Subject: Robot vacuum cleaner with lidar and mop

Hello,

We sell household appliances online under our own brand. We want a robot vacuum cleaner with lidar and a mop for homes with hard floors, rugs and pets. We expect to sell 100,000 a year and can pay 95 US dollars each, ex works.

Returns eat our margin. Many come from brushes bound up with hair, others from machines that were pressed on their way to the buyer. The main brush must come out for cleaning without tools, and worn sweepers and the battery must change with one cross-head screwdriver. The top, scanner included, must take 100 N. People will lift the robot by any edge.

Bristles aside, it must pass between chair legs 360 mm apart and under furniture 110 mm above the floor. It may weigh 3.5 kg empty. It carries 0.3 kg of water and dust, with room for at least 450 ml of dust and 180 ml of water, and must not leave puddles when it stands still. It drives at 0.3 m/s, crosses 20 mm door sills and stops at stairs. Our listing will state 14.8 V, 30 W and 1.5 hours per charge.

It must use the dock that we already stock. This has two upward spring contacts, 80 mm apart and 47 mm behind the robot's nose, which reach an underside 8 to 12 mm above the floor. They give 19 V at up to 1 A. A 38 kHz infrared beacon guides the robot in. The robot must meet IEC 60335-2-2.

The maker is a contract moulder and appliance assembler. Its largest press is 450 tonnes, and its assembly line works by hand.

Kind regards

The designer's answer:

**What has to share the disc**

The robot weighs about 3.0 kg, or 3.3 kg with water and dust, so 32 N is my figure for its full weight. I make it round and put the drive wheels on the diameter through its centre, so it can turn on the spot beside a wall. A square nose would reach corners better, but it would catch as the robot turns. Two sweepers can serve the corners instead.

The body comes out 325 mm wide, 320 long and 98 high. The scanner needs a free view, so it sits in a fixed turret near the middle of the lid.

That settles how the dirt comes out. A bin under a hinged lid would have to fit beside the turret, so I slide the container out at the rear. Dust and water share one container with one latch. Two separate boxes would be easier to rinse, but they need more tools and latches, and the price speaks against them. The battery and blower lie ahead of the axle and balance the container.

**Width between the wheels**

The wheel covers leave 203 mm between them. The well for the brush and its motor takes 188.5 mm with its walls. Gear cases 14 mm thick inboard of both wheels would leave 175 mm, so the gears go outboard and each motor lies ahead of its tyre. The gear case is also the swing arm, which drops the wheel 26 mm.

A brushed 365 motor drives each wheel through three spur stages: 45/12 × 48/12 × 40/11 = 54.5. At 0.003 N m rated and 0.9 efficiency per stage, a wheel gets 0.12 N m, or 3.5 N at its 34 mm radius. The current limit allows 0.6 N m, or 17.6 N, for a sill. The last gear then sees 0.6 / 0.018 = 33 N at its teeth. It is acetal and meets a nylon pinion. A ball bearing beside the wheel and a bronze bush carry its shaft, and a hexagon passes the torque, so the wheel's screw only clamps.

A spring pulls each arm with 9.9 N, 48.3 mm above its pivot. The tyre is 56 mm from the pivot, so it is pressed down with 9.9 × 48.3 / 56 = 8.5 N. More is not better: I estimate that each tyre carries 10 N, and a stronger spring would lift the body and the brush off the floor.

**Keeping the brush on the floor and hair out of it**

A brush fixed to the chassis would lose the floor in every hollow. Mine rides in a deck that pivots 44 mm ahead of the roller, sinks 1.9 mm and rises 5.4 mm. A thin silicone bellows joins it to the container's inlet.

The roller has two TPE blades and two rows of bristles in an extruded core. An RS-385 motor turns it through 70/11 × 26/20 = 8.3:1, which gives 0.05 N m rated. The wheel and brush motors have the same 2.3 mm shaft, so one brass pinion serves all three. The guard snaps off by hand and the roller tilts out. Felt washers keep hair from the bearings.

The two sweepers have RF-500 motors and 48:1 gearing. Each brush hangs on a hexagon and one screw.

**Air and water**

Air passes from the roller through the container, a foam prefilter and a HEPA filter to a bought 20 W blower. It leaves through a grille at the right, well above the floor, so it doesn't scatter dust ahead.

A plain wick would go on wetting the floor when the robot stands still. I use a small air pump that presses the water out through two check valves. They open at 2 kPa, while a full tank, 55 mm deep, presses with under 0.6 kPa. The pump sits in a dry pocket, and a third valve keeps water out of its tube. A 0.3 mm vent in the fill plug lets the tank breathe.

**Sills, knocks and hands**

The nose and the caster's cheeks form one 35° slope, and the screw heads under the bumper stay 20.3 mm above the floor, so a 20 mm sill meets the slope first. The mop plate has its own ramp.

The bumper slides 4 mm on two posts. A flag on each arm cuts a light beam after 0.9 mm. A push from the side swings the bumper about the far post, so the controller knows the side.

Two tongues under the shell's skirt carry the robot when somebody lifts it by the bumper. With 16 N on each, 12 mm from the root, a section of 16 × 2.7 mm sees about 10 MPa. They end 13 mm ahead of the wheel covers, since a swinging bumper would drive them into these if they reached further back.

Four pillars under the turret stand on posts of the chassis and on the battery well. If one took all of the 100 N, its 1.8 × 6.4 mm foot would see 9 MPa.

**Making 100,000 a year**

Nearly all of the structure is injection moulded. The upper shell is the largest shot: about 75,000 mm² at 40 MPa needs 300 tonnes, so one piece fits the press. Chassis, shell and battery door are flame-retardant PC-ABS, since they surround the pack and boards. Gear cases are glass-filled nylon, for stiffness between shafts. The container is clear PC, so the owner sees the levels. Its top is welded on ultrasonically, which seals the water without a gasket.

Motors, scanner, blower, pump and battery are bought. Brushed motors cost less than brushless ones, and only the blower, at 16,000 rpm, is brushless.

For a manual line I build modules first. The chassis takes charging pads, sensors and caster, then the brush deck, wheel modules, side drives, blower and exhaust from above. Bumper arms, the main board and the container follow. The top is plugged in while it is held up, then screwed on from below. Bumper, battery and sweepers come last. The housing screws share one 2.6 mm thread.

The leads have loops where the deck, wheels and bumper move. The plugs of the bumper's light barriers are of another series than the cliff sensors', because a swap there could blind the robot at a stair. For the same reason the wall sensor's plug has four poles: with three it would fit the socket of the cliff sensor beside it.

**Check against the brief**

- Gaps of 360 mm and 110 mm: met, with 325 and 98 mm.
- 3.5 kg empty: met, at about 3.0 kg.
- Dust and water: met. The front room holds 660 ml. The lid's well and the filter box take about 110, which leaves 550 ml. The tank holds 215 ml, or about 190 when it is filled to 5 mm below its top. Together they make up the 0.3 kg.
- No puddles: met by this sum. In a closed tank, 6 K of warming would add 101 × 6 / 293 = 2 kPa to the air and could press out some drops, so the fill plug's vent lets that air out. If a drop of water closes the vent, it gives way at 4 × 0.072 / 0.3 = 0.96 kPa. With the full tank's 0.6 kPa the valves then see 1.6, and they hold 2; their supplier must assure more than 1.6. While the pump runs, the vent loses about 0.15 l/min at 2 kPa, so its bore is still to be tested against the pump's flow. The plug reaches 4 mm down into the tank. If the water stands higher, it covers the vent, and the pump squirts about 4 ml/min out on top until the level has sunk. The manual must therefore tell the owner to stop filling 5 mm below the tank's top.
- 0.3 m/s: met on level floor. The controller sets 93 rpm, or 0.33 m/s, and at rated torque the wheels reach 6,500 × (1 − 3/22) / 54.5 = 103 rpm. The drag of mop and rugs is to be tested.
- 1.5 hours: not yet shown. 14.8 V × 3.2 Ah / 30 W = 1.58 h. That is a thin margin, to be tested, and an aged pack will fall short. Blower, scanner and pump alone take 22.5 W, and the main brush about 5 W at rated torque, before losses. All loads must be added up, and larger cells or a slower blower must close any gap.
- 20 mm sills: not yet met. The bumper's screws clear them by only 0.3 mm, so they need flatter heads. With only the springs pressing them down, the tyres grip with 17 × 0.6 = 10 N at most, and with about half of that when the arms hang fully down. Friction alone lifts a driven wheel over only 34 × (1 − 1/√1.36) = 4.8 mm, so the tyres need deeper lugs that hook on the edge; tests must find the depth, and show whether the grip also pushes the nose up its slope, where lugs don't help.
- Stairs: not yet met. Braking shifts weight to the caster, so I count only the springs' 17 N on the tyres. With a friction of 0.6, stopping from 0.33 m/s then takes about 18 mm. The front sensors look only 12.5 mm ahead of the caster's contact, so the caster may pass the edge at full speed. The posts in the nose leave no room to move them forward, so they must give way to sensors of longer range that look ahead at a slant, by more than the stopping distance and the controller's delay; their signal from dark floors has to be tested. No sensor looks down at the rear, so the robot may reverse only over floor that it has just crossed.
- 100 N on top: to be tested. The pillars hold: 9 MPa stands against a yield of about 50, and buckling needs π² × 2,300 × 3.1 / 20² = 176 N. But the turret's cover has only 2.7 mm to bend before it meets the scanner. Its bending, and the lid's over the container, must be worked out.
- Lifting by any edge: to be tested. If one tongue takes the whole weight, it sees 32 × 12 / (16 × 2.7² / 6) = 20 MPa. A jerk can double that to 40, and PC-ABS yields at about 50. Tongues 8 mm wide would see 40 MPa, and 80 in a jerk. A lift at the nose or rear also loads the bumper's arms or the container; both need sums.
- Brush without tools, sweepers and battery with one screwdriver: met, by a snap-on guard and one size of cross-head screw.
- Dock: met. The pads are 80 mm apart, 47.5 mm behind the nose and 9.6 mm above the floor. Their plates are 11 mm long, so the 0.5 mm does no harm. Two receivers find the beacon. The pack charges with 16.8 × 0.74 = 12.4 W of the dock's 19.
- IEC 60335-2-2: to be tested.
- 95 dollars: not costed. The single container, the brushed motors and the shared pinion serve it. Quotes must be added up before release.

Some weak spots stay open. Nothing detects a missing container, so it needs a switch. The mop can't lift off rugs; the buyer must still say whether owners may remove it for them. The turret has no touch switch, so a robot wedged under a sofa must notice that it isn't moving, which needs a trial. The speaker and drop-switch plugs are alike; swapped, they do no harm, but the robot refuses to drive. A hard knock at full speed still ends on the bumper's stops; tests must show their life.

Four changes are still missing from the model that follows: the tyres' deeper lugs, the front sensors of longer range, the bumper's flatter screw heads and the container's switch. I won't release it until all are in.

design.py (build123d, millimetres) builds the pieces and their assembly, and ends with product, the parts list, where each made piece names the folder of its shop programs. Its other words: bodies: what moves as one, the first standing still; joins: how the copies of a body hold; joints: a tree, each at 0 in the pose drawn; stops: copies that meet at the end of a range; couples: gears, screws, belts and cables; followers: pushed along until they touch; rolls: how it runs on the floor; springs: their two ends; cables: drawn only; order: each copy with the way it comes from, and how far; show: about six seconds of the product at work; along: threaded on before the wire is fixed; bends: pressed aside as the other moves; limbs: a latch, tab or flap that bends as part of its piece; yearly: how many are made in a year; spec: the ratings, loads, sizes and flows of such a product; drives: what moves each axis; tools: tool points with their payload. Part 1 of 5:

FILE: design.py
"""Robot vacuum cleaner with lidar and mop. z is up, +y is forward, the origin lies on the floor under the middle of the lid."""
import math
from functools import cache

from build123d import *


# Mouldings and screws
SKIN = 2.5  # walls of the housing
WALL = 2
THIN = 1.6  # walls of small cases
DRAFT = 0.6
PLAY = 0.3  # between mouldings that pass each other
SCREW_D, PILOT_D, CLEAR_D, BOSS_D = 2.6, 2.05, 2.9, 5.4  # thread-forming screw 2.6
SCREW_HEAD_D, SCREW_HEAD_H = 4.9, 2.16
WASHER_T = 0.5  # ISO 7089 M3
PIVOT_D, CLIP_GROOVE, CLIP_D, CLIP_T = 4, 3.2, 7, 0.6  # headed pins with DIN 6799 clips
SIDES = (1, -1)  # right, left
UP, DOWN, AHEAD, ASTERN, RIGHT, LEFT = (0, 0, 1), (0, 0, -1), (0, 1, 0), (0, -1, 0), (1, 0, 0), (-1, 0, 0)

# Heights
BELLY = 10
FLOOR = BELLY + SKIN
NOSE_TOP = 22.2  # the chassis' low wall behind the bumper
RAMP_Y, RAMP_ANGLE, SKID_Z = 134, 35, 4  # the nose and the caster's cheeks form one slope for a 20 mm step
SEAM = 70.5
DECK_UNDER = 71.5
DECK_TOP = DECK_UNDER + SKIN
RING_TOP = 75.3
TOP = 79
TURRET_TOP = 98

# Top face
LID_R, BODY_R, REAR_R, RIM_IN_R = 143, 150.6, 157.2, 149
RIM_START, RIM_SLANT = (148.7, -7.6), 36  # where the rear rim begins, and the slant of its end
TURRET_Y, TURRET_R, DISC_R, DISC_T = 26.5, 36.5, 34, 0.5
DISH_R, DISH_FLAT_R, DISH_Z = 71, 52, TOP - SKIN
DISH_KNEE = (67.5, DISH_Z + 0.8)  # from here its side sweeps up to the edge
STRIP_R, STRIP_CORNER = 39, 4
POWER_Y, POWER_D = 127, 15.4
PILL_Y, PILL_W, PILL_L, LIGHT_D = 98.3, 12.6, 30, 2.2
KEY_TOP = DISH_Z + 0.5
BUMPER_R, BUMPER_BAND_R, BUMPER_END_Y = 160, 162, -1.8
BULGE = [(155.3, 46), (159.6, 33.4), (161.4, 25.5), (162, 18.4), (159.5, 9.4), (158.4, BUMPER_END_Y)]  # the bumper's flank, front to rear
STEP_X, STEP_R, STEP_DEEP = 44, 154, 1.2

# Upper shell
POSTS = [(s * x, y) for x, y in ((49, 133.5), (134, -56), (113, -93)) for s in SIDES]
POST_SEAT = 59
HOOK_ANGLES, HOOK_W = (0, 38, 142, 180, 211, 250, 290, 329), 8
TURRET_POSTS = [(s * 23.5, t * 23.5) for s in SIDES for t in SIDES]
KEY_BOARD_Z, BOARD_T, TACT_H, KEY_TRAVEL = 65.4, 1.6, 5, 0.25
KEY_PLAY, KEY_STROKE = 0.35, KEY_TRAVEL + 0.3  # up to the strip, and down to the ledge that takes a hard push off the switch
KEY_SEAT = KEY_BOARD_Z + BOARD_T + TACT_H
PILL_PITCH, PILL_PIVOT_Z, KEY_FLANGE_Z = 8.25, DECK_TOP - KEY_PLAY - 1, DECK_TOP - KEY_PLAY - 1
TACT_Y = (POWER_Y, PILL_Y + PILL_PITCH, PILL_Y - PILL_PITCH)
KEY_BOARD_HOLES = [(13.5, 118), (-13.5, 98)]
ANTENNA_AT = (-104, 80)
SKIRT_LOW, SKIRT_END = 27.5, (16.1, 13.5)
PILLARS, PILLAR_Z = [(33.6, 19.3), (-33.6, 19.3), (12, 65.5)], 51.5  # they take a load on the turret down to posts of the chassis
ROOF_PILLAR = (-22, 60)  # this one stands on the battery well

# Lidar
LIDAR_Z, LIDAR_BELT_Z, LIDAR_HEAD_R, LIDAR_MOTOR_Y = 62, 5, 28, -48
LIDAR_PITCH_R, LIDAR_PULLEY_R, BELT_D = 27.5, 5.5, 1.5
LIDAR_EARS = [(0, 37.5), (27, -29.5), (-27, -29.5)]

# Bumper
BUMPER_LOW, BUMPER_TRAVEL, BUMPER_SCREW_R = 24.5, 4, 157
BUMPER_SWAY, BUMPER_SWING = 4, 1.7  # the side play of its ends, and the angle that this gives about either post
BUMPER_ARM_X, BUMPER_ARM_T, BUMPER_POST_Y = 31, 2.5, 138
BUMPER_ARM_Y = math.sqrt(BUMPER_SCREW_R**2 - BUMPER_ARM_X**2)
BUMPER_SIDE_SCREWS = [(s * 132.5, 86) for s in SIDES]
TONGUE_X, TONGUE_W, TONGUE_TOP = 118, 16, SKIRT_LOW - PLAY  # under the skirt; they carry the robot when it is lifted by the bumper
BUMPER_BOSS_TOP = 34.5
BUMPER_AXIS_Z = BUMPER_LOW + BUMPER_ARM_T / 2
BUMPER_SPRING_Y, BUMPER_WING_Y = (108, 122), 124.5
BARRIER_AT, BARRIER_Z, BARRIER_SCREW_Y, BUMPER_TRIP = (45.5, 115.5), 17.5, -8, 0.9  # a flag on each arm cuts a beam after so much travel
FRONT_WINDOW, SIDE_WINDOW = (0, 46, 90, 16), (25, 40, 24, 13)  # middle across, height, length, width

# Microswitch 12.8 x 6.5 x 5.8 with lever
SWITCH_T, SWITCH_PITCH, SWITCH_PRESSED, SWITCH_TIP = 5.8, 6.5, 5.3, 4.6  # it trips between 8.3 and 5.3 from its holes
SWITCH_HINGE = (-5.4, 5.3, SWITCH_T / 2)
SWITCH_PEG_D, SWITCH_BOSS_D, SWITCH_PILOT_D, SWITCH_PILOT_L = 1.9, 3.6, 1.25, 5  # a peg locates it, a thread-forming screw 1.6 holds it

# Gears as (module, teeth, shift)
BACKLASH = 0.07  # off each tooth
PINION, PINION_L = (0.5, 11, 0.35), 5
MOTOR_SHAFT_D, SIDE_SHAFT_D = 2.3, 2  # of the 365 and 385 motors, and of the RF-500
PINION_BORES = {MOTOR_SHAFT_D: 2.36, SIDE_SHAFT_D: 2}  # stock reamers; the knurl is raised to suit
KNURL = 0.045  # the ridges of a straight knurl stand so far proud
WHEEL_GEAR_1 = ((0.5, 40, -0.35), (0.6, 12, 0.35))  # wheel and pinion of a compound gear
WHEEL_GEAR_2 = ((0.6, 48, -0.35), (0.8, 12, 0.35))
WHEEL_OUTPUT = (0.8, 45, -0.35)
BRUSH_GEAR = ((0.5, 70, -0.35), (0.8, 20, 0))
BRUSH_SWELL = 0.1  # added to the first stage's centre distance: the nylon gear swells with damp and heat
BRUSH_OUTPUT = (0.8, 26, 0)
SIDE_GEAR = ((0.5, 40, -0.35), (0.5, 11, 0.35))
SIDE_OUTPUT = SIDE_GEAR[0]
GEAR_PIN_D, PIN_GRIP = 2, 0.02

# Wheel modules; places are (y, z)
WHEEL_R, WHEEL_W, WHEEL_X, RIM_R = 34, 16, 105, 30
AXLE, WHEEL_MOTOR, ARM_PIVOT, ARM_DROP = (0, WHEEL_R), (48, 44), (56, 19), 26
ARM_X, ARM_FLOOR, ARM_DEEP, ARM_T = 122, 1.8, 12.2, 14
ARM_SCREWS = [(-19, 48), (17, 50.8), (38, 18.4)]
ARM_FIN, SPRING_EYE = (56, 60.4), (57.6, 67.3)  # the stop fin's back, the spring's eye
AXLE_HEX, AXLE_BUSH_Z = 6.5, ARM_T - 4.8
COVER_X, COVER_Y = (80, 101.5, 139), (-38.5, 21.5, 65)
COVER_ROOF, COVER_HUMP, COVER_CORNER, TYRE_GAP = 60.4, 71.2, 4, 1.7
TYRE_WALL, TYRE_SIDE_GAP = 1.1, 0.9  # what is left of the cover's rear wall behind the tyre, and the room at the tyre's flanks
COVER_EARS, COVER_EAR_Z = [(75.5, 46), (120, -43), (143.5, -24)], 21
SPRING_X, SPRING_POST_Y, LEAD_X = 135, -31, 128

# Brush deck; places are (y, z)
ROLLER, ROLLER_R, CORE_HALF = (-16, 19), 19, 71
HOOD_R, HOOD_X, HOOD_LOW = 23, 80, 6
BRUSH_PIVOT, BRUSH_DROP, BRUSH_LIFT, BRUSH_ARM_X, TRUNNION_D = (28, 21), 2.5, 7, 66, 5  # degrees: the roller sinks 1.9 and rises 5.4
KEEPER_X, KEEPER_PITCH, KEEPER_Z = 71.5, 12, 23.6
BRUSH_MOTOR, BRUSH_SCREWS, BRUSH_CASE_DEEP = (4, 51), [(-30, 47), (11.5, 29.5)], 13.4
BRUSH_WELL, COAMING_TOP = (-97.5, 87, -45, 14), 16
THROAT = (-29, 29, 21, 39)  # the clear opening, x and z
THROAT_END_Y, GUARD_HOOK_X, GUARD_KEY_X, GUARD_CATCH_Z, LIP_Y, ROLLER_SQUARE, ROLLER_BUSH_Z = -41, 52, 73, 14, -34.3, 5.4, -4.2
BOOT_T, BOOT_FOLD, BOOT_NECK = 0.6, (11, 8.5, 3.2), 0.9  # its wall; how far its fold stands out sideways and upward, and its width
THROAT_BEAD = (25, 0.7, 0.8)  # half length, height and thickness of the two beads behind which the boot's cuff sits
PORT_X, PORT_Y, PORT_TOP, PORT_SCREW = THROAT[1] + 6, (-45.3, -46.9), 46, (44.5, -46)
SEAL_LIP, SEAL_PRESS = (3, 0.9, 45), 1  # length, thickness and flare of the lips that meet the container, and how far it bends them

# Side brushes
SIDE_AT, SIDE_TURN, SIDE_Z, SIDE_DEEP, SIDE_HEX = (95, 94.5), 45, 14.2, 13, 5
SIDE_PIN_1 = (-20, 0)
SIDE_SCREWS = [(-9, -14.6), (3.5, 13.4)]
SIDE_ARMS, SIDE_ARM_R, TUFT_D, TUFT_Z, TUFT_IN, TUFT_OUT = (90, 270), 22, 2.6, 6, 6, 52  # turning, the tips pass the bumper's flank and nose
TUFT_TIP_H = 1.2
TUFT_DROOP = math.degrees(math.asin((TUFT_Z - TUFT_TIP_H / 2) / TUFT_OUT))  # the tips lie on the floor
TUFT_HEAD_W, TUFT_HEAD_T, TUFT_COVER = 4.4, 1.5, TUFT_D / 2  # the head into which the bristles' roots are fused, and the least plastic round it
SIDE_ARM_LOW, SIDE_ARM_TOP, TUFT_SLEEVE_TOP = 3.4, 8.2, 9.2

# Caster, battery, pads, sensors, board and speaker
CASTER_Y, CASTER_R, CASTER_TRAIL, CASTER_W, CASTER_ROOF, CASTER_SOCKET_TOP = 122, 12, 7.5, 16, 32, 42
BATTERY_AT, BATTERY_WELL, BATTERY_ROOF, DOOR_PITCH, DIMPLE_Z = (-31, 61.5), (42, 73), 51, 57, 14.6
CELL_D, CELL_PITCH, PACK_L = 18.6, 18.4, 70  # 18650 cells in their sleeve
BATTERY_PLUG, BATTERY_PLUG_SIZE, PACK_TOP = (-40, 32), (14, 5), FLOOR + CELL_D + CELL_PITCH
DOOR_SCREWS = [(BATTERY_AT[0] + s * DOOR_PITCH / 2, BATTERY_AT[1]) for s in SIDES]
PAD_AT, PAD_PLATE, PAD_L, PAD_T, PAD_BEND, PAD_TAB = (40, 115), (16, 11, 1.5), 15, 0.4, 0.4, (4, 3.5)
SENSOR_CUP, SENSOR_FLANGE, SENSOR_H, SENSOR_PEGS, SENSOR_BOARD_T = (12.6, 8.2), (17.6, 9.4), 7.3, 14, 1.2
LENS_X, SENSOR_CLIPS = 2.5, [((0, 1.9), 2.5), ((0, -1.9), 2.5), ((4.65, -2.45), 1)]  # TCRT5000: its lenses, and the holes for its clips and its index pin
DOCK_HOOD, DOCK_FLANGE, DOCK_PEGS, DOCK_FIN, RECEIVER_X = (17, 11.2), (22, 12.4), 19, 6.5, 4
CLIFFS = [(s * x, y, s * turn) for x, y, turn in ((63.5, 127, -26.5), (117.3, 71.4, 180)) for s in SIDES]
CLIFF_SCREW, CLIFF_TOP = (5.5, -7.2), BELLY + SENSOR_H + SENSOR_BOARD_T  # its washer lies on the edge of the board
WALL_SENSOR, DOCK_SENSOR = (159.2, *SIDE_WINDOW[:2]), (0, 146, FRONT_WINDOW[1])  # the wall sensor rides in the bumper
MAIN_BOARD_Z = 58
MAIN_BOARD_HOLES = [(-61.5, 76), (4, 78), (-60, 106), (60, 106)]
MAIN_BOARD = [(-97, 70), (21, 70), (21, 86), (70, 86), (79, 70), (97, 70), (97, 100), (62, 126), (-62, 126), (-97, 100)]
PLUG_KINDS = {"XH": (2.5, 2.45, 11.5, 6.1), "PH": (2, 1.95, 7.6, 4.8), "PicoBlade": (1.25, 1.5, 5.5, 3.5)}  # pitch, end wall, depth, height
PLUG_OUT = 1.5
# The pump takes the middle two of four poles, so that its plug and the speaker's can't change places.
SOCKETS = {  # kind, poles, edge of the main board, distance along that edge; only the bumper's leads have PH 3, and the wall sensor has four poles, so no cliff sensor fits in their place
    "left wheel": ("PH", 6, 0, 9.5), "speaker": ("PicoBlade", 2, 0, 20.5), "pump": ("PicoBlade", 4, 0, 28), "battery": ("XH", 5, 0, 51), "main brush": ("PH", 2, 0, 65),
    "lidar": ("PH", 5, 0, 78), "right wheel": ("PH", 6, 4, 8.8), "right drop": ("PicoBlade", 2, 5, 12), "cliff 3": ("PicoBlade", 3, 5, 18.5), "wall": ("PicoBlade", 4, 5, 25.5),
    "right side brush": ("PH", 2, 6, 15), "cliff 1": ("PicoBlade", 3, 6, 35), "right bumper": ("PH", 3, 7, 24), "blower": ("PH", 4, 7, 37), "pads": ("PH", 2, 7, 56),
    "dock": ("PicoBlade", 4, 7, 68), "keys": ("PicoBlade", 5, 7, 88), "left bumper": ("PH", 3, 7, 100), "cliff 2": ("PicoBlade", 3, 8, 8.6),
    "left side brush": ("PH", 2, 8, 28.6), "cliff 4": ("PicoBlade", 3, 9, 11.5), "left drop": ("PicoBlade", 2, 9, 18)}
KEY_SOCKET = ("PicoBlade", 5, 3, 20)  # on the key board
WIFI_AT, COAX_AT = (-41, 103), (-35, 110)
SENSOR_PADS, DOCK_PADS, BARRIER_PADS = (-4.4, 3.35), (0, 4), (-5.5, -7.5)  # where the leads are soldered on
RIBS = [  # from, to, top
    ((-38, 15), (54, 15), 44), ((14.5, 15), (14.5, 104), 30), ((-9, 27.5), (62, 27.5), 28), ((-9, 96.5), (62, 96.5), 28), ((61, 15), (61, 96.5), 17), ((-9, 78), (14.5, 78), 46),
    ((-61.5, 76), (-60, 106), 48), ((-61.5, 76), (-53, 76), 48), ((-53, 44), (-69, 44), 30),
    *[((s * a, y), (s * b, y), 24) for a, b, y in ((104, 131, -56), (104, 110, -93)) for s in SIDES], ((104, -75), (136, -75), 24)]
SPEAKER_AT, SPEAKER_D = (-120, -72), 20
GRILLE_Y, GRILLE_Z, GRILLE_SLOT = range(-36, -92, -12), range(26, 60, 5), (9, 2.4)

# Air path
BLOWER_AT, BLOWER_Z, BLOWER_H, BLOWER_INLET_D, MOUNT_T = (46, 62), 34, 16, 26, 2
BLOWER_EARS, EAR_HOLE_D = [(-6, 35.5), (-31.5, -15), (-5, -34.5)], 7.4
MOUNT_TOP, WIDE_WASHER = BLOWER_Z + WALL + MOUNT_T - 0.3, (3.2, 9, 0.8)  # the washer sits on the boss and squeezes the rubbers
DUCT_Z, DUCT_TOP, DUCT_MOUTH, DUCT_SLEEVE, LINING_T = 52, DECK_UNDER - 1, (40, 74, 55, 63), 0.7, 1.5
DUCT_PLAN = [(36, -46.6), (78, -46.6), (78, 52), (58, 81), (34, 81), (26, 70), (26, 56), (36, 44)]
DUCT_EARS, DUCT_EAR_Z = [(82, -30), (32, -34), (70.5, 70)], 63
BLOWER_OUTLET = (13, 31, -34)  # x, x and y from the blower's axis
EXHAUST_Z, EXHAUST_T, EXHAUST_STEP_X, EXHAUST_EARS = (29.5, 51.6, 58.4), 1.3, 79.5, [(52, 21), (129, -46)]  # underside, top under the air duct, top beyond it
EXHAUST_MOUTH_Y, EXHAUST_END_R, EXHAUST_GASKET_T = BLOWER_AT[1] + BLOWER_OUTLET[2] - 2, REAR_R - SKIN - 1, 3
EXHAUST_PLAN = [  # x, y, corner radius; both ends run on past the duct's mouths
    (57, 32, 0), (57, 8, 8), (81.5, 8, 2), (81.5, -45.8, 12), (105.8, -45.8, 11.4), (105.8, -72, 8), (132, -98, 0), (150, -64, 0), (130.5, -63, 3), (127.5, -57, 3), (113, -39, 6),
    (101, -39, 4.5), (101, 21, 10), (79, 21, 0.5), (79, 32, 0)]

# Container and mop
BIN_X, BIN_Y, BIN_RIM, BIN_RAIL, BIN_TRAVEL = 102, -49.5, 68, 105, 120
DUST_X, DUST_Y, PUMP_Y, DIVIDER = -77.5, -120, -114, 2
DUST_LID_X, DUST_HINGE, KNUCKLE_R, KNUCKLE_W, KNUCKLE_HOLE = (-73, 95), (-109, 66.5), 3.5, 5, 3.8
DUST_LID_OPEN = 139.4
CATCH_X, CATCH_W, CATCH_Z, THUMB_W, CATCH_OPEN = 11, 18, 56.5, 10, 6  # the dust lid's hook, its thumb tab, and how far the thumb bends it
LAND_Z, SEAL_T, SEAL_W, SEAL_SQUEEZE = 64.7, 2, 3.6, 0.7
DUST_OPENING, FILTER_BOX = (-69.5, 32, -101.4, -57), (35.6, 91.5, -101.4, -57)  # inside the seal: x, x, y, y
FILTER_Z, SPOUT_WALL = (37.5, 39, 42, 53), 3.6  # grid, foam, filter, plenum
LATCH_X, LATCH_Y, LATCH_BARB_Y, LATCH_Z, LATCH_TRAVEL, LATCH_SEAT = 10, (-154.2, -144), -154.8, 48, 3, 34
BARB_L, BARB_WEDGE, BARB_PLAY, LATCH_PLAY = 5.2, 0.4, 0.1, 0.4  # the barb's tip enters 0.6 clear of the rim, and its wedge takes up the play
WELD_RIDGE, WELD_TONGUE = (0.6, 0.4), 1.6  # the ultrasonic joint round the water: width and height of its energy director, depth of its tongue
PUMP_AT, PUMP_D, PUMP_L, CONTACT_X, CONTACT_Z = (-89.3, -76), 14, 36, (-91, -86), 60
TUBE_D, TUBE_BORE, TUBE_Z, TUBE_END_Y, TUBE_SQUEEZE, SADDLE_W = 3.5, 2, 64.5, PUMP_Y - 6, 0.15, 7
HINGE_PIN_D, HINGE_PIN_L, LUG_W, RIVET_D = 2, 8, 4, 2
FLAP_Z, FLAP_LIP, FLAP_OPEN = SKIN, 0.9, 60  # the flap's flange behind the container's wall, its lip in the face, and how far the air lifts it
FILL_AT, FILL_D, FILL_Z, DRIPS = (52, -133), 13, BIN_RIM + 1, [(s * 50, -126) for s in SIDES]
MAGNET_D, MAGNET_T, MAGNET_Z, MOP_PEG_D, MOP_PEG_PLAY = 4, 2, 14, 6.7, 0.7
MOP_PEGS = [(s * x, y) for x, y in ((58, -74), (66, -128)) for s in SIDES]
MOP_R, MOP_Y, MOP_X, MOP_Z = 150, -62, 106, 3
MOP_NOSE, MOP_OUTLET_Y, MOP_OUTLET_PITCH, GUTTER = (1.5, 9.1), MOP_Y - 4.5, 50, (2, 1.2)  # foot and tip of its ramp; the row of outlets; width and depth of the gutters
PIPING, DEFLECTORS = (2.4, 1.2), (20, 55, 85)  # the cloth's front edge; the ribs ahead of the ramp


# ---------------------------------------------------------------- features

def drafted(face, z0, z1, draft=DRAFT):
    """The face at z0, drawn out to z1. It narrows on its way by the draft; a negative draft widens it."""
    solid = Solid.extrude(face.moved(Location((0, 0, z0))), (0, 0, z1 - z0))
    walls = [f for f in solid.faces() if abs(f.normal_at().Z) < 0.5]
    return solid.draft(walls, Plane((0, 0, z0), z_dir=(0, 0, z1 - z0)), draft) if draft else solid


class Pad(BasePartObject):
    """A sketch, extruded with draft from z0 to z1."""

    def __init__(self, sketch, z0, z1, draft=DRAFT, mode=Mode.ADD):
        super().__init__(Part([drafted(face, z0, z1, draft) for face in sketch.faces()]), mode=mode)


class Block(Pad):
    """A drafted block with corner radius r, which has the given outline at z0."""

    def __init__(self, x0, x1, y0, y1, z0, z1, r=0, draft=DRAFT, mode=Mode.ADD):
        super().__init__(region(x0, x1, y0, y1, r), z0, z1, draft, mode)


class Peg(Pad):
    """A drafted round post or hole, d across at z0."""

    def __init__(self, d, z0, z1, draft=DRAFT, mode=Mode.ADD):
        super().__init__(Face(Wire.make_circle(d / 2)), z0, z1, draft, mode)


class Turned(BasePartObject):
    """An outline of (radius, z), revolved about Z."""

    def __init__(self, *outline, mode=Mode.ADD):
        super().__init__(Solid.revolve(Face(Wire.make_polygon([(r, 0, z) for r, z in outline])), 360, Axis.Z), mode=mode)


class Across(BasePartObject):
    """An outline of (y, z), extruded from x0 to x1."""

    def __init__(self, x0, x1, *outline, mode=Mode.ADD):
        super().__init__(Solid.extrude(Face(Wire.make_polygon([(x0, y, z) for y, z in outline])), (x1 - x0, 0, 0)), mode=mode)


def rounded(corners, r=0):
    """A polygon whose corners have the radius r."""
    with BuildSketch() as plan:
        turning = sum(a[0] * b[1] - a[1] * b[0] for a, b in zip(corners, [*corners[1:], corners[0]]))
        Polygon(*(corners if turning > 0 else corners[::-1]), align=None)
        if r:
            fillet(plan.vertices(), r)
    return plan.sketch


def region(x0, x1, y0, y1, r=0):
    return rounded([(x0, y0), (x1, y0), (x1, y1), (x0, y1)], r)


def grown(box, by, up=None):
    """A box of x, x, y, y, larger all round."""
    up = by if up is None else up
    return box[0] - by, box[1] + by, box[2] - up, box[3] + up


def hull(*circles, inset=0):
    """The outline round circles (centre, radius), which are listed anticlockwise."""
    rings = [(Vector(*centre), r - inset) for centre, r in circles]
    pairs = list(zip(rings, rings[1:] + rings[:1]))
    normals = [math.atan2((b - a).Y, (b - a).X) - math.acos((ra - rb) / (b - a).length) for (a, ra), (b, rb) in pairs]
    on = lambda centre, r, angle: centre + Vector(math.cos(angle), math.sin(angle)) * r
    edges = []
    for k, (a, b) in enumerate(pairs):
        start, sweep = normals[k - 1], (normals[k] - normals[k - 1]) % math.tau
        edges.append(Edge.make_three_point_arc(on(*a, start), on(*a, start + sweep / 2), on(*a, start + sweep)))
        edges.append(Edge.make_line(on(*a, normals[k]), on(*b, normals[k])))
    return Face(Wire(edges))


def hexagon(flats):
    with BuildSketch() as plan:
        RegularPolygon(flats / 2, 6, major_radius=False)
    return plan.sketch


def square(flats):
    with BuildSketch() as plan:
        Rectangle(flats, flats)
    return plan.sketch


def slot(length, width, turn=0):
    with BuildSketch() as plan:
        SlotOverall(length, width, rotation=turn)
    return plan.sketch


def pilot(mouth, floor):
    """The cored hole for a thread-forming screw, with its lead-in."""
    way, r = math.copysign(1, floor - mouth), PILOT_D / 2
    Turned((0, mouth), (r + 0.3, mouth), (r, mouth + 0.3 * way), (r - lean(abs(floor - mouth), 0.52), floor), (0, floor), mode=Mode.SUBTRACT)


def boss(root, tip, floor=None):
    """A screw boss from a wall at root, cored down to that wall."""
    Peg(BOSS_D, tip, root, -DRAFT)
    pilot(tip, root if floor is None else floor)


def bore(d, z0, z1):
    """A short plain hole."""
    Peg(d, z0, z1, 0, Mode.SUBTRACT)


def seal_lip(opening, r, root):
    """A thin flared lip round an opening, drawn free; it bends under a newton or two, and the suction presses it on."""
    length, thick, flare = SEAL_LIP
    with BuildPart() as lip:
        Block(*grown(opening, thick), root, root + length, r + thick, -flare)
        Block(*opening, root, root + length, r, -flare, Mode.SUBTRACT)
    return lip.part


def lean(depth, draft=DRAFT):
    return depth * math.tan(math.radians(draft))


def towards(a, b):
    return math.degrees(math.atan2(b[1] - a[1], b[0] - a[0]))


def polar(r, angle, centre=(0, 0)):
    return centre[0] + r * math.cos(math.radians(angle)), centre[1] + r * math.sin(math.radians(angle))


def swung(point, pivot, angle):
    return polar(math.dist(point, pivot), towards(pivot, point) + angle, pivot)


def both_sides(*points):
    return [(s * x, y) for x, y in points for s in SIDES]


# ---------------------------------------------------------------- gearing

def teeth(module, count, shift):
    """An involute gear of 20 degrees, with a tooth on +x."""
    pressure = math.radians(20)
    base = module * count / 2 * math.cos(pressure)
    root, tip = module * (count / 2 - 1.25 + shift), module * (count / 2 + 1 + shift)
    involute = lambda angle: math.tan(angle) - angle
    thick = math.pi / 2 + 2 * shift * math.tan(pressure) - BACKLASH / module
    half = lambda r: math.degrees(thick / count + involute(pressure) - involute(math.acos(min(base / r, 1))))
    flank = (root, 0.55 * root + 0.45 * tip, tip)
    edges = []
    for k in range(count):
        middle, gap = 360 * k / count, 360 * (k + 0.5) / count
        up, down = [polar(r, middle - half(r)) for r in flank], [polar(r, middle + half(r)) for r in flank[::-1]]
        following = polar(root, middle + 360 / count - half(root))
        for points in (up, (up[2], polar(tip, middle), down[0]), down, (down[2], polar(root, gap), following)):
            edges.append(Edge.make_three_point_arc(*points))
    return Face(Wire(edges))


def centres(a, b):
    return a[0] * (a[1] + b[1]) / 2


def between(a, from_a, b, from_b):
    """Where a shaft stands that is from_a from a and from_b from b, to the right of the line from a to b."""
    d = math.dist(a, b)
    return polar(from_a, towards(a, b) - math.degrees(math.acos((from_a**2 + d**2 - from_b**2) / (2 * from_a * d))), a)


def meshed(shafts, stages, first=0):
    """The angle at which each gear of a train stands, from the output back to the motor. A stage is (wheel, pinion)."""
    angles = [first]
    for a, b, (wheel, pinion) in zip(shafts, shafts[1:], stages):
        line = towards(a, b)
        angles.append(line + 180 + 180 / pinion[1] - (angles[-1] - line) * wheel[1] / pinion[1])
    return angles


def gearing(stages):
    return math.prod(wheel[1] / pinion[1] for wheel, pinion in stages)


WHEEL_STAGES = [(WHEEL_OUTPUT, WHEEL_GEAR_2[1]), (WHEEL_GEAR_2[0], WHEEL_GEAR_1[1]), (WHEEL_GEAR_1[0], PINION)]
WHEEL_PIN_2 = polar(centres(*WHEEL_STAGES[0]), 0, AXLE)
WHEEL_PIN_1 = between(WHEEL_PIN_2, centres(*WHEEL_STAGES[1]), WHEEL_MOTOR, centres(*WHEEL_STAGES[2]))
WHEEL_SHAFTS = [AXLE, WHEEL_PIN_2, WHEEL_PIN_1, WHEEL_MOTOR]
WHEEL_MOTOR_TURN = towards(WHEEL_MOTOR, WHEEL_PIN_1) + 90
BRUSH_STAGES = [(BRUSH_OUTPUT, BRUSH_GEAR[1]), (BRUSH_GEAR[0], PINION)]
BRUSH_PIN = between(BRUSH_MOTOR, centres(*BRUSH_STAGES[1]) + BRUSH_SWELL, ROLLER, centres(*BRUSH_STAGES[0]))
BRUSH_SHAFTS = [ROLLER, BRUSH_PIN, BRUSH_MOTOR]
BRUSH_MOTOR_TURN = towards(BRUSH_MOTOR, BRUSH_PIN) + 90
SIDE_STAGES = [SIDE_GEAR] * 3
SIDE_PIN_2 = between(SIDE_PIN_1, centres(*SIDE_GEAR), (0, 0), centres(*SIDE_GEAR))
SIDE_PIN_2, SIDE_MOTOR = (SIDE_PIN_2[0], -SIDE_PIN_2[1]), SIDE_PIN_2  # the four shafts form a rhombus
SIDE_SHAFTS = [(0, 0), SIDE_PIN_2, SIDE_PIN_1, SIDE_MOTOR]
SIDE_MOTOR_TURN = towards(SIDE_MOTOR, SIDE_PIN_1) + 90
CLIFF_SCREWS = both_sides(*[swung((x + CLIFF_SCREW[0], y + CLIFF_SCREW[1]), (x, y), turn) for x, y, turn in CLIFFS[::2]])
FIN_DROPPED_Y = swung(ARM_FIN, ARM_PIVOT, ARM_DROP)[0]
DROP_SWITCH = (ARM_X + ARM_FLOOR / 2 - SWITCH_TIP, FIN_DROPPED_Y - SWITCH_PRESSED, COVER_ROOF)


def side_drive(side):
    """The frame of a side brush drive: its +x points outward."""
    return Location((side * SIDE_AT[0], SIDE_AT[1], SIDE_Z), (0, 0, 90 - side * (90 - SIDE_TURN)))


# ---------------------------------------------------------------- chassis and skin

def rear_sector(inset=0):
    """All that lies behind the slanted ends of the rear rim."""
    x, y = RIM_START[0], RIM_START[1] - inset / math.cos(math.radians(RIM_SLANT))
    inner, outer = polar(-6, -RIM_SLANT, (x, y)), polar(20, -RIM_SLANT, (x, y))
    return rounded([inner, outer, (outer[0], -170), (-outer[0], -170), (-outer[0], outer[1]), (-inner[0], inner[1])])


def body_plan(inset=0, bay=False):
    with BuildSketch() as plan:
        Circle(REAR_R - inset)
        add(rear_sector(inset), mode=Mode.INTERSECT)
        Circle(BODY_R - inset)
        if bay:
            x, y = BIN_X + 0.4 + inset, BIN_Y + 0.4 + inset
            add(rounded([(-x, y), (-x, -180), (x, -180), (x, y)], 8 + inset), mode=Mode.SUBTRACT)
    return plan.sketch


def bilge(inset):
    """Keeps what lies inside the chamfer round the lower edge of the rear."""
    r = REAR_R - 4.7 - 0.4 * inset
    Turned((0, BELLY + inset), (r, BELLY + inset), (r + 8, BELLY + inset + 8), (r + 8, TOP), (0, TOP), mode=Mode.INTERSECT)


def ramp(inset=0):
    """Slopes the nose, so that it rides up thresholds."""
    foot = (RAMP_Y - inset / 4, BELLY + inset)
    low, high = (polar(r, RAMP_ANGLE, foot) for r in (-20, 25))
    Across(-90, 90, foot if inset else low, high, (high[0], low[1]), mode=Mode.SUBTRACT)


@cache
def chassis_tub(inset):
    """The chassis' outer form, or with an inset the room in it."""
    with BuildPart() as tub:
        Pad(body_plan(inset, bay=True), SEAM, BELLY + inset)
        bilge(inset)
        ramp(inset)
    return tub.part


@cache
def chassis_notches():
    """Where the chassis' wall is cut down."""
    with BuildPart() as notches:
        Across(-170, 170, (16, NOSE_TOP), (180, NOSE_TOP), (180, 90), (12, 90))  # behind the bumper
        for s in SIDES:
            Block(s * 128, s * 160, 46, COVER_Y[2] + 0.5, FLOOR, NOSE_TOP + 1, draft=-2)  # corners of the wheel covers
        Block(-BIN_RAIL - 0.4, BIN_RAIL + 0.4, -180, BIN_Y + 4, BIN_RIM - 0.2, 90, draft=-2)  # the container's rails
        Block(-PORT_X, PORT_X, BIN_Y - 2, BIN_Y + 4, 15.5, 90, draft=-DRAFT)  # suction port
        Block(-PORT_SCREW[0] - 4, PORT_SCREW[0] + 4, BIN_Y - 2, BIN_Y + 4, PORT_TOP, 90, draft=-DRAFT)  # and its ears
        Block(140, 160, 6, 20, WALL_SENSOR[2] - 7, 90, draft=-2)  # the wall sensor moves back with the bumper
        Block(30, 80, BIN_Y - 2, BIN_Y + 4, DUCT_Z - 1, 90, draft=-DRAFT)  # air duct
        Block(CONTACT_X[0] - 2.5, CONTACT_X[1] + 2.5, BIN_Y - 2, BIN_Y + 4, CONTACT_Z - 2, 90, draft=-DRAFT)  # pump contacts
    return notches.part


def door_plan(grow=0):
    x, y = BATTERY_AT
    with BuildSketch() as plan:
        with Locations((x, y)):
            RectangleRounded(BATTERY_WELL[0] + 4 + 2 * grow, BATTERY_WELL[1] + 4 + 2 * grow, 5 + grow)
            SlotCenterToCenter(DOOR_PITCH, 9 + 2 * grow)
    return plan.sketch


def sensor_cradle(root):
    """A channel that the dock hood's flange and board slide down; it looks along +y."""
    (w, h), (fw, fh), back = DOCK_HOOD, DOCK_FLANGE, -SENSOR_H - SENSOR_BOARD_T - 0.1
    Block(-fw / 2 - 1.5, fw / 2 + 1.5, back - 1.1, -SENSOR_H + 2.8, h / 2, root, draft=-0.52)
    Block(-fw / 2 - 0.05, fw / 2 + 0.05, back, -SENSOR_H + 1.3, -fh / 2, h, draft=-0.52, mode=Mode.SUBTRACT)
    Block(-w / 2 - 0.1, w / 2 + 0.1, -SENSOR_H, 0, -h / 2 - 0.1, h, draft=-0.52, mode=Mode.SUBTRACT)
    Block(-fw / 2 + 0.9, fw / 2 - 0.9, back - 3, back + 1.4, root + 1, h, draft=-0.52, mode=Mode.SUBTRACT)


def tyre_relief(side, z0, z1, draft):
    """Room behind the tyre, which swings to the rear as its arm drops."""
    x0, x1, y = WHEEL_X - TYRE_SIDE_GAP, WHEEL_X + WHEEL_W + TYRE_SIDE_GAP, COVER_Y[0] + TYRE_WALL
    Block(side * x0, side * x1, y, y + 8, z0, z1, 2, draft, Mode.SUBTRACT)

def make_chassis():
    cut = Mode.SUBTRACT
    x0, x1, y0, y1 = BRUSH_WELL
    with BuildPart() as chassis:
        add(chassis_tub(0))
        add(chassis_tub(SKIN), mode=cut)
        add(chassis_notches(), mode=cut)
        with BuildSketch(Plane.YZ) as grille:  # the air leaves here
            with Locations(*[(y, z) for y in GRILLE_Y for z in GRILLE_Z]):
                SlotOverall(*GRILLE_SLOT)
        extrude(grille.sketch.moved(Location((BIN_RAIL + 2, 0, 0))), 60, mode=cut)
        extrude(grille.sketch.moved(Location((-BIN_RAIL - 2, 0, 0))), -60, mode=cut)
        for a, b, top in RIBS:
            with Locations(Location(a, towards(a, b))):
                Block(0, math.dist(a, b), -0.7, 0.7, top, FLOOR - 0.5, draft=-DRAFT)
        # brush well, with saddles for the deck's trunnions
        Block(x0 - WALL, x1 + WALL, y0 - 2.5, y1 + WALL, FLOOR, COAMING_TOP, 2)
        Block(x0, x1, y0, y1, COAMING_TOP, BELLY, 2, -DRAFT, cut)
        y, z = BRUSH_PIVOT
        for s in SIDES:
            Block(s * (BRUSH_ARM_X + 1.9), s * KEEPER_X, y1 + 1, y + KEEPER_PITCH / 2, KEEPER_Z, FLOOR, draft=-DRAFT)
            with Locations(Plane.YZ):
                Pad(hull(((y, z), TRUNNION_D / 2 + 0.1), ((y, z + 6), TRUNNION_D / 2 + 0.2)), s * BRUSH_ARM_X, s * (KEEPER_X + 1), 0, cut)
        with Locations(*both_sides(*[(KEEPER_X, y + t * KEEPER_PITCH / 2) for t in SIDES])):
            boss(FLOOR, KEEPER_Z)
        with Locations(*both_sides(PORT_SCREW)):
            boss(COAMING_TOP, PORT_TOP, PORT_TOP - 7.5)
        for x, _ in both_sides(*[(x, 0) for x in DEFLECTORS]):  # ribs that lead a step's edge onto the mop plate's ramp
            Across(x - 0.8, x + 0.8, (y0 - 0.2, BELLY), (y0 - 2.8, BELLY - 1.8), (y0 - 3.3, BELLY - 1.8), (y0 - 3.4, BELLY))
        # wheels
        for s in SIDES:
            Block(s * (COVER_X[1] + WALL), s * (COVER_X[2] - WALL), COVER_Y[0] + WALL, ARM_PIVOT[0] - 2, FLOOR, BELLY, 1, -DRAFT, cut)
            tyre_relief(s, FLOOR, BELLY, -DRAFT)
        with Locations(*both_sides(*COVER_EARS)):
            boss(FLOOR, COVER_EAR_Z)
        # battery well, with a rebate for its door
        Pad(door_plan(WALL), FLOOR, FLOOR + 1.5)
        with Locations(*DOOR_SCREWS):
            Peg(13, FLOOR, DIMPLE_Z + WALL)
            Peg(BOSS_D, DIMPLE_Z + 8, DIMPLE_Z, -DRAFT)
        w, l = BATTERY_WELL
        with Locations(BATTERY_AT):
            Block(-w / 2 - WALL, w / 2 + WALL, -l / 2 - WALL, l / 2 + WALL, FLOOR + 1, BATTERY_ROOF + WALL, 5)
            Block(-w / 2, w / 2, -l / 2, l / 2, BELLY, BATTERY_ROOF, 3, mode=cut)
            side, end = (CELL_D + CELL_PITCH) / 2 + 0.05, PACK_L / 2 + 0.05
            for s in SIDES:  # ribs that locate the pack
                for t in SIDES:
                    Block(s * side, s * (w / 2 + 0.5), t * 21, t * 23, BATTERY_ROOF, FLOOR + 4, draft=0.52)
                    Block(t * 8.2, t * 10.2, s * end, s * (l / 2 + 0.6), BATTERY_ROOF, FLOOR + 4, draft=0.52)
        with Locations(BATTERY_PLUG):  # the contacts snap in here, so the pack is changed through its door alone
            w, l = BATTERY_PLUG_SIZE
            Block(-w / 2 - 0.1, w / 2 + 0.1, -l / 2 - 0.1, l / 2 + 0.1, BATTERY_ROOF, BATTERY_ROOF + WALL, draft=0, mode=cut)
        Pad(door_plan(0.2), BELLY, FLOOR, mode=cut)
        with Locations(*DOOR_SCREWS):
            Peg(9.3, BELLY, DIMPLE_Z, mode=cut)
            pilot(DIMPLE_Z, DIMPLE_Z + 8)
        # caster well and socket
        with Locations((0, CASTER_Y)):
            Peg(46, CASTER_ROOF + WALL, FLOOR, -DRAFT)
            Peg(8, CASTER_SOCKET_TOP, CASTER_ROOF, -DRAFT)
            knock = [(16.5, CASTER_ROOF), (16.4, CASTER_ROOF - 1.1), (15.1, CASTER_ROOF - 1.1), (15, CASTER_ROOF)]  # a ring that takes knocks off the stem
            Turned((0, 0), (21.3, 0), (20.9, CASTER_ROOF), *knock, (4, CASTER_ROOF), (4, CASTER_ROOF - 1), (2.07, CASTER_ROOF - 1), (2.17, 50), (0, 50), mode=cut)
        # side brush drives
        with Locations(*[side_drive(s) * Location((0, 0, -SIDE_Z)) for s in SIDES]):
            bore(10.6, BELLY, FLOOR)
            with Locations(*SIDE_SCREWS):
                Peg(9, FLOOR, SIDE_Z)
                Peg(5.8, BELLY, SIDE_Z - 1.8, mode=cut)
                bore(CLEAR_D, BELLY, SIDE_Z)
        # bumper: guide posts, spring seats, seats of the light barriers
        with Locations(*both_sides((BUMPER_ARM_X, BUMPER_POST_Y))):
            Peg(7, BUMPER_LOW - 0.1, FLOOR, -DRAFT)
            Block(-1, 1, -14, 0, BUMPER_LOW - 1.7, FLOOR - 0.5, draft=-DRAFT)  # gusset
            Peg(5.2, BUMPER_LOW - 0.1, BUMPER_LOW + BUMPER_ARM_T + 0.2, 0)
            pilot(BUMPER_LOW + BUMPER_ARM_T + 0.2, BUMPER_LOW - 6)
        seat = BUMPER_SPRING_Y[0]
        with Locations(*both_sides((BUMPER_ARM_X, seat))):
            Block(-4.5, 4.5, -WALL, 8, BUMPER_AXIS_Z + 3, FLOOR, draft=-DRAFT)
            Block(-3.1, 3.1, 0, 9, BUMPER_AXIS_Z, BUMPER_AXIS_Z + 4, draft=-DRAFT, mode=cut)
            Block(-3.1, 3.1, 0, 9, BUMPER_AXIS_Z, FLOOR, mode=cut)
            Block(-0.7, 0.7, -1, 8, BUMPER_AXIS_Z - 2.9, FLOOR, draft=-DRAFT)
        with Locations(*both_sides(BARRIER_AT)):
            Block(-0.8, 0.8, BARRIER_SCREW_Y, 3.5, BARRIER_Z, FLOOR, draft=-DRAFT)
            Peg(1.4, BARRIER_Z, BARRIER_Z + 1.1, 0)
            with Locations((0, BARRIER_SCREW_Y)):
                boss(FLOOR, BARRIER_Z, FLOOR - 0.4)
        # slots for the charging pads' tabs, pockets for the sensors
        with Locations(*both_sides(*[(PAD_AT[0], PAD_AT[1] + t * (PAD_L - PAD_T) / 2) for t in SIDES])):
            Block(-PAD_TAB[0] / 2 - 0.1, PAD_TAB[0] / 2 + 0.1, -0.6, 0.6, BELLY, FLOOR, draft=0, mode=cut)
        (w, h), (fw, fh), seat = SENSOR_CUP, SENSOR_FLANGE, BELLY + SENSOR_H - 1.2
        with Locations(*CLIFF_SCREWS):
            Peg(BOSS_D, CLIFF_TOP, FLOOR, -DRAFT)
        with Locations(*[Location((x, y, 0), (0, 0, turn)) for x, y, turn in CLIFFS]):
            Block(-w / 2 - 1.5, w / 2 + 1.5, -h / 2 - 1.5, h / 2 + 1.5, seat, FLOOR, 2, -DRAFT)
            Block(-w / 2 - 0.1, w / 2 + 0.1, -h / 2 - 0.1, h / 2 + 0.1, seat, BELLY, 1, mode=cut)
            Block(-fw / 2 - 0.1, fw / 2 + 0.1, -fh / 2 - 0.1, fh / 2 + 0.1, seat, CLIFF_TOP, draft=-DRAFT, mode=cut)
        with Locations(*CLIFF_SCREWS):
            pilot(CLIFF_TOP, FLOOR - 0.1)
        with Locations(DOCK_SENSOR):
            sensor_cradle(CASTER_ROOF + WALL - DOCK_SENSOR[2])
        # blower, exhaust, turret, main board, upper shell, speaker
        with Locations(BLOWER_AT), Locations(*BLOWER_EARS):
            Peg(9, BLOWER_Z - MOUNT_T, FLOOR, -DRAFT)
            Peg(6.2, BELLY, BLOWER_Z - MOUNT_T - 4.5, mode=cut)
            Peg(BOSS_D, BLOWER_Z - MOUNT_T, MOUNT_TOP)
            pilot(MOUNT_TOP, MOUNT_TOP - 8.2)
        with Locations(*EXHAUST_EARS):
            boss(FLOOR, EXHAUST_Z[0], EXHAUST_Z[0] - 7)
        with Locations(PILLARS[1]):  # a web to the battery well
            Block(-3.2, 3.2, 0, 4.6, PILLAR_Z, FLOOR, draft=-DRAFT)
        with Locations(*PILLARS):
            Peg(7.6, PILLAR_Z, FLOOR, -DRAFT)
            Peg(5.2, BELLY, PILLAR_Z - WALL, mode=cut)
        with Locations(*MAIN_BOARD_HOLES):
            Peg(8.4, MAIN_BOARD_Z - 8, FLOOR, -DRAFT)
            Peg(5.8, BELLY, MAIN_BOARD_Z - 10, mode=cut)
            boss(MAIN_BOARD_Z - 8, MAIN_BOARD_Z, MAIN_BOARD_Z - 8.5)
        with Locations(*[Location(p, towards((0, 0), p)) for p in POSTS[:2]]):  # webs tie the front posts to the nose
            Block(0, 6.4, -3.5, 3.5, NOSE_TOP, FLOOR, draft=-DRAFT)
        with Locations(*POSTS):
            Peg(9.4, POST_SEAT + 1.5, FLOOR + 2, -DRAFT)
            Peg(10.4, FLOOR + 2.5, FLOOR - 0.1, -DRAFT)
            Peg(7, BELLY, POST_SEAT - WALL, mode=cut)
            Peg(BOSS_D + 0.3, POST_SEAT, POST_SEAT + 2, -10, cut)
            bore(CLEAR_D, POST_SEAT - WALL, POST_SEAT)
        ramp()
        with Locations(SPEAKER_AT):
            r = SPEAKER_D / 2
            Turned((r - 2, FLOOR), (r + 1.5, FLOOR), (r + 1.4, FLOOR + 3), (r + 0.1, FLOOR + 3), (r + 0.1, FLOOR + 1), (r - 2, FLOOR + 1))
            with Locations((0, 0), *[polar(5, 60 * k) for k in range(6)]):
                bore(3, BELLY, FLOOR)
    return chassis.part


@cache
def skirt_notches():
    """Where the skirt is cut up: for the sensors, the bumper's bosses and the corners of the wheel covers."""
    with BuildPart() as notches:
        Block(-18, 18, 140, 160, DOCK_SENSOR[2] + 7, 20, draft=-2)
        Block(135, 160, 0, 48, WALL_SENSOR[2] + 7, 20, draft=-2)
        for s in SIDES:
            Block(s * (BUMPER_ARM_X - 5), s * (BUMPER_ARM_X + 5), 135, 160, BUMPER_BOSS_TOP + 1, 20, draft=-2)
            Block(s * 125, s * 160, 46, COVER_Y[2] + 1, SEAM, 20, draft=-2)
    return notches.part


def make_upper_shell():
    cut = Mode.SUBTRACT
    with BuildPart() as shell:
        Pad(body_plan(), SEAM, RING_TOP)
        with BuildPart():  # the raised rim of the rear half
            Turned((RIM_IN_R - 0.4, RING_TOP), (RIM_IN_R - 0.2, TOP - 0.5), (RIM_IN_R + 0.3, TOP), (REAR_R - 1.2, TOP), (REAR_R - 0.2, TOP - 1), (REAR_R - 0.1, RING_TOP))
            Pad(rear_sector(0.2), RING_TOP, TOP, 8, Mode.INTERSECT)
        Peg(2 * LID_R + 0.8, DECK_TOP, TOP, -DRAFT, cut)  # tray for the lid
        Pad(body_plan(SKIN), SEAM, DECK_UNDER, mode=cut)
        with BuildPart():  # the skirt closes the body behind the bumper
            Peg(2 * BODY_R, SEAM, SKIRT_LOW, -0.52)
            Peg(2 * (BODY_R - SKIN), SEAM, SKIRT_LOW, -0.52, cut)
            Across(-170, 170, (SKIRT_END[0], SKIRT_LOW), (180, SKIRT_LOW), (180, SEAM), (SKIRT_END[1], SEAM), mode=Mode.INTERSECT)
            add(skirt_notches(), mode=cut)
        # pillars under the turret; ribs tie the rear ones to the lidar's bosses
        for (x, y), foot in (*[(p, PILLAR_Z) for p in PILLARS], (ROOF_PILLAR, BATTERY_ROOF + WALL)):
            Block(x - 0.9, x + 0.9, y - 3.2, y + 3.2, foot + 0.05, DECK_UNDER, draft=-0.52)
        for a, (x, y) in zip(PILLARS, LIDAR_EARS[1:]):
            b = (x, y + TURRET_Y)
            with Locations(Location(a, towards(a, b))):
                Block(0, math.dist(a, b), -0.7, 0.7, LIDAR_Z + WALL + 0.5, DECK_UNDER, draft=-DRAFT)
        # ribs that hold the dock hood and the pump's contacts down
        x, y, z = DOCK_SENSOR
        Block(-0.6, 0.6, y - SENSOR_H - 0.8, 148.8, z + DOCK_FLANGE[1] / 2 + 0.05, DECK_UNDER, draft=-0.52)
        Block(CONTACT_X[0] + 1.6, CONTACT_X[1] - 1.6, BIN_Y + 0.8, BIN_Y + 7, CONTACT_Z + 2.05, DECK_UNDER, draft=-0.52)
        Block(CONTACT_X[0] + 1.7, CONTACT_X[1] - 1.7, BIN_Y + 4.45, BIN_Y + 6.9, CONTACT_Z - 1.5, CONTACT_Z + 2.1, draft=-0.52)
        for x in (-45, 60):  # ribs that keep the dust lid down on its seal
            Across(x - 0.7, x + 0.7, (DUST_Y + 4, DECK_UNDER), (DUST_HINGE[0], BIN_RIM + WALL + PLAY), (BIN_Y - 3, BIN_RIM + WALL + PLAY), (BIN_Y - 2, DECK_UNDER))
        with BuildSketch() as hollow:  # under the rim; the container's latch catches behind its outer wall
            Circle(REAR_R - WALL - 0.1)
            add(rear_sector(SKIN + 0.3), mode=Mode.INTERSECT)
            Circle(RIM_IN_R + 1.7, mode=cut)
        Pad(hollow.sketch, SEAM, TOP - WALL, mode=cut)
        # under the lid
        with Locations(*[Rotation(0, 0, angle) for angle in HOOK_ANGLES]):
            Block(LID_R - 2.5, LID_R + 0.2, -HOOK_W / 2 - PLAY, HOOK_W / 2 + PLAY, DECK_UNDER, DECK_TOP, draft=0, mode=cut)
        with Locations(*POSTS):
            boss(DECK_UNDER, POST_SEAT)
        with Locations(*DUCT_EARS):
            boss(DECK_UNDER, DUCT_EAR_Z)
        with Locations(*KEY_BOARD_HOLES):
            boss(DECK_UNDER, KEY_BOARD_Z + BOARD_T)
            bore(PILOT_D, DECK_UNDER, DECK_TOP)
        with Locations((0, TURRET_Y)):
            bore(2 * LIDAR_HEAD_R + 3, DECK_UNDER, DECK_TOP)
            with Locations(*LIDAR_EARS):
                boss(DECK_UNDER, LIDAR_Z + WALL)
            with Locations(*TURRET_POSTS):
                bore(CLEAR_D, DECK_UNDER, DECK_TOP)
        with Locations((0, PILL_Y)):
            Block(-12, 12, -3, 3, DECK_UNDER, PILL_PIVOT_Z - 2.6, 1)
            Block(-10.3, 10.3, -1.1, 1.1, PILL_PIVOT_Z - 1.05, DECK_TOP, draft=0, mode=cut)  # bearing of the rocker key
            Pad(slot(PILL_L + 4, PILL_W + 4, 90), DECK_UNDER, DECK_UNDER - 0.8)
            Pad(slot(PILL_L + 2, PILL_W + 0.6, 90), DECK_TOP, PILL_PIVOT_Z - KEY_STROKE * PILL_L / 2 / PILL_PITCH, 0, cut)
            Pad(slot(PILL_L - 4, PILL_W + 0.6, 90), DECK_TOP, PILL_PIVOT_Z - 3, 0, cut)
        with Locations((0, POWER_Y)):
            Peg(POWER_D + 6, DECK_UNDER, DECK_UNDER - 0.8)
            bore(POWER_D + 3, KEY_FLANGE_Z - KEY_STROKE, DECK_TOP)
            bore(POWER_D - 1, DECK_UNDER - 1, DECK_TOP)
    return shell.part


def dish(drop):
    """The U-shaped dish in the lid, as a body to take away; drop lowers it."""
    with BuildSketch(Plane.XZ) as section:
        with BuildLine():
            Polyline((DISH_R + drop / 2, TOP - drop), (DISH_R + drop / 2, TOP + 1), (0, TOP + 1), (0, DISH_Z - drop), (DISH_FLAT_R, DISH_Z - drop))
            slope = TangentArc((DISH_FLAT_R, DISH_Z - drop), (DISH_KNEE[0] + drop / 2, DISH_KNEE[1] - drop), tangent=(1, 0))
            TangentArc(slope @ 1, (DISH_R + drop / 2, TOP - drop), tangent=slope % 1)
        make_face()
    with BuildPart() as body:
        extrude(section.sketch, LID_R, dir=(0, 1, 0))
        mirror(about=Plane.YZ)
        revolve(section.sketch.rotate(Axis.Z, 180), Axis.Z, 180)
    return body.part.moved(Location((0, TURRET_Y, 0)))


def strip_plan(grow=0):
    """The gloss strip: it flares into the rounded corners of the lid."""
    r = STRIP_R + grow
    with BuildSketch() as rest:
        Circle(LID_R)
        with Locations((0, TURRET_Y + LID_R / 2)):
            SlotCenterToCenter(LID_R, 2 * r, rotation=90, mode=Mode.SUBTRACT)
        fillet(rest.vertices().group_by(Axis.Y)[-1], STRIP_CORNER - grow)
    with BuildSketch() as plan:
        Circle(LID_R)
        add(rest.sketch, mode=Mode.SUBTRACT)
        if not grow:
            Rectangle(2 * STRIP_R + 6, 2 * LID_R + 2, mode=Mode.INTERSECT)
    return plan.sketch if not grow else rest.sketch


def make_lid():
    cut = Mode.SUBTRACT
    hooks = [Rotation(0, 0, angle - 90) for angle in HOOK_ANGLES]
    with BuildPart() as lid:
        Pad(strip_plan(0.15), DECK_TOP, TOP)
        Turned((LID_R - 0.7, TOP), (LID_R + 1, TOP - 1.7), (LID_R + 1, TOP), mode=cut)
        with BuildPart(mode=cut):  # hollow underneath, with ribs that stand on the upper shell
            Peg(2 * (LID_R - 2.2), DECK_TOP, TOP - SKIN)
            add(dish(SKIN + 0.2), mode=cut)
            Turned((104, DECK_TOP), (105, DECK_TOP), (105.1, TOP), (103.9, TOP), mode=cut)
            with Locations(*[Rotation(0, 0, angle) for angle in range(110, 260, 35)]):
                Block(-0.5, 0.5, 40, LID_R, DECK_TOP, TOP, draft=-2, mode=cut)
        add(dish(0), mode=cut)
        with Locations(*hooks):  # snap hooks
            Block(-HOOK_W / 2 - 1.2, HOOK_W / 2 + 1.2, LID_R - 3, LID_R + 1, DECK_TOP, TOP - SKIN, draft=0, mode=cut)
            Across(-HOOK_W / 2, HOOK_W / 2, (LID_R - 1, TOP - SKIN), (LID_R - 0.1, TOP - SKIN), (LID_R, DECK_UNDER), (LID_R + 0.7, DECK_UNDER),
                   (LID_R + 0.7, DECK_UNDER - 0.3), (LID_R + 0.1, DECK_UNDER - 1.3), (LID_R - 0.7, DECK_UNDER - 1.3))
    return lid.part


def make_gloss_strip():
    cut = Mode.SUBTRACT
    with BuildPart() as strip:
        Pad(strip_plan(), DECK_TOP, DISH_Z, 0)
        with Locations((0, TURRET_Y)):
            Turned((TURRET_R, DISH_Z), (STRIP_R - 0.4, DISH_Z), (STRIP_R - 0.6, TOP), (STRIP_R - 1.4, TOP + 0.8), (TURRET_R, TOP + 0.8))  # collar
            Peg(2 * (TURRET_R + PLAY), DECK_TOP, TOP + 1, -DRAFT, cut)
        with Locations((0, POWER_Y)):
            bore(POWER_D + 0.5, DECK_TOP, DISH_Z)
        with Locations((0, PILL_Y)):
            Pad(slot(PILL_L + 0.8, PILL_W + 0.6, 90), DECK_TOP, DISH_Z, 0, cut)
    return strip.part


def make_power_key():
    r = POWER_D / 2
    with BuildPart() as key:
        Turned((0, KEY_TOP), (r - 0.35, KEY_TOP), (r - 0.05, KEY_TOP - 0.3), (r, KEY_FLANGE_Z + 1), (r + 1.2, KEY_FLANGE_Z + 1), (r + 1.2, KEY_FLANGE_Z), (r - 1.2, KEY_FLANGE_Z),
               (r - 1.3, KEY_TOP - 1.5), (1.3, KEY_TOP - 1.5), (1.2, KEY_SEAT), (0, KEY_SEAT))
    return key.part


def make_pill_key():
    """Rocks on two pins: forward for spot cleaning, back for the dock."""
    with BuildPart() as key:
        Pad(slot(PILL_L, PILL_W, 90), PILL_PIVOT_Z, KEY_TOP)
        chamfer(key.edges().group_by(Axis.Z)[-1], 0.3)
        with Locations((0, 0, PILL_PIVOT_Z)):
            Cylinder(1, 20, rotation=(0, 90, 0))
        Pad(slot(PILL_L - 2.6, PILL_W - 2.6, 90), PILL_PIVOT_Z - 1.5, KEY_TOP - 1.5, mode=Mode.SUBTRACT)
        with Locations((0, PILL_PITCH), (0, -PILL_PITCH)):
            Peg(2.4, KEY_SEAT, KEY_TOP - 1, -DRAFT)
        bore(LIGHT_D, PILL_PIVOT_Z, KEY_TOP)
    return key.part


def make_light_guide():
    r = LIGHT_D / 2 - 0.03
    with BuildPart() as guide:
        Turned((0, KEY_TOP), (r - 0.15, KEY_TOP), (r, KEY_TOP - 0.3), (r, KEY_TOP - 1.5), (2, KEY_TOP - 1.5), (2, KEY_TOP - 2.5), (1.4, KEY_TOP - 2.5), (1.3, KEY_TOP - 6), (0, KEY_TOP - 6))
    return guide.part


def make_turret_cover():
    skirt, ceiling = TURRET_TOP - 7, TURRET_TOP - DISC_T - 1.8
    with BuildPart() as cover:
        Turned((0, TURRET_TOP - DISC_T), (DISC_R + 0.15, TURRET_TOP - DISC_T), (DISC_R + 0.15, TURRET_TOP), (DISC_R + 0.7, TURRET_TOP), (TURRET_R - 0.1, TURRET_TOP - 1.7),
               (TURRET_R, skirt), (TURRET_R - 1.8, skirt), (TURRET_R - 1.9, ceiling - 1), (TURRET_R - 2.9, ceiling), (0, ceiling))
        with Locations(*TURRET_POSTS):  # the laser looks out between them
            boss(ceiling + 0.2, DECK_TOP, ceiling - 1)
    return cover.part


def make_turret_disc():
    with BuildPart() as disc:
        with BuildSketch():
            Circle(DISC_R)
        extrude(amount=DISC_T)
    return disc.part


def bumper_plan():
    left = [(-x, y) for x, y in BULGE]
    with BuildSketch() as plan:
        with BuildLine():
            ThreePointArc(BULGE[0], (0, BUMPER_BAND_R), left[0])
            for flank in (BULGE, left):
                ThreePointArc(*flank[:3])
                ThreePointArc(*flank[2:5])
                Line(*flank[4:])
            Line(BULGE[-1], left[-1])
        make_face()
        fillet(plan.vertices().group_by(Axis.Y)[0], 2)
    return plan.sketch


@cache
def bumper_room(inset=0):
    """The room behind the bumper's wall."""
    with BuildSketch() as plan:
        Circle(BUMPER_BAND_R - SKIN - inset)
        add(rounded([(s * (x - inset), y) for s, x, y in ((1, 156, BUMPER_END_Y + WALL), (1, 170, 170), (-1, 170, 170), (-1, 156, BUMPER_END_Y + WALL))]), mode=Mode.INTERSECT)
    with BuildPart() as room:
        Pad(plan.sketch, TOP - SKIN, BUMPER_LOW - 5, -DRAFT)
        Turned((0, 0), (163, 0), (163, TOP - 9), (BUMPER_R - 2.8, TOP - SKIN), (0, TOP - SKIN), mode=Mode.INTERSECT)
    return room.part
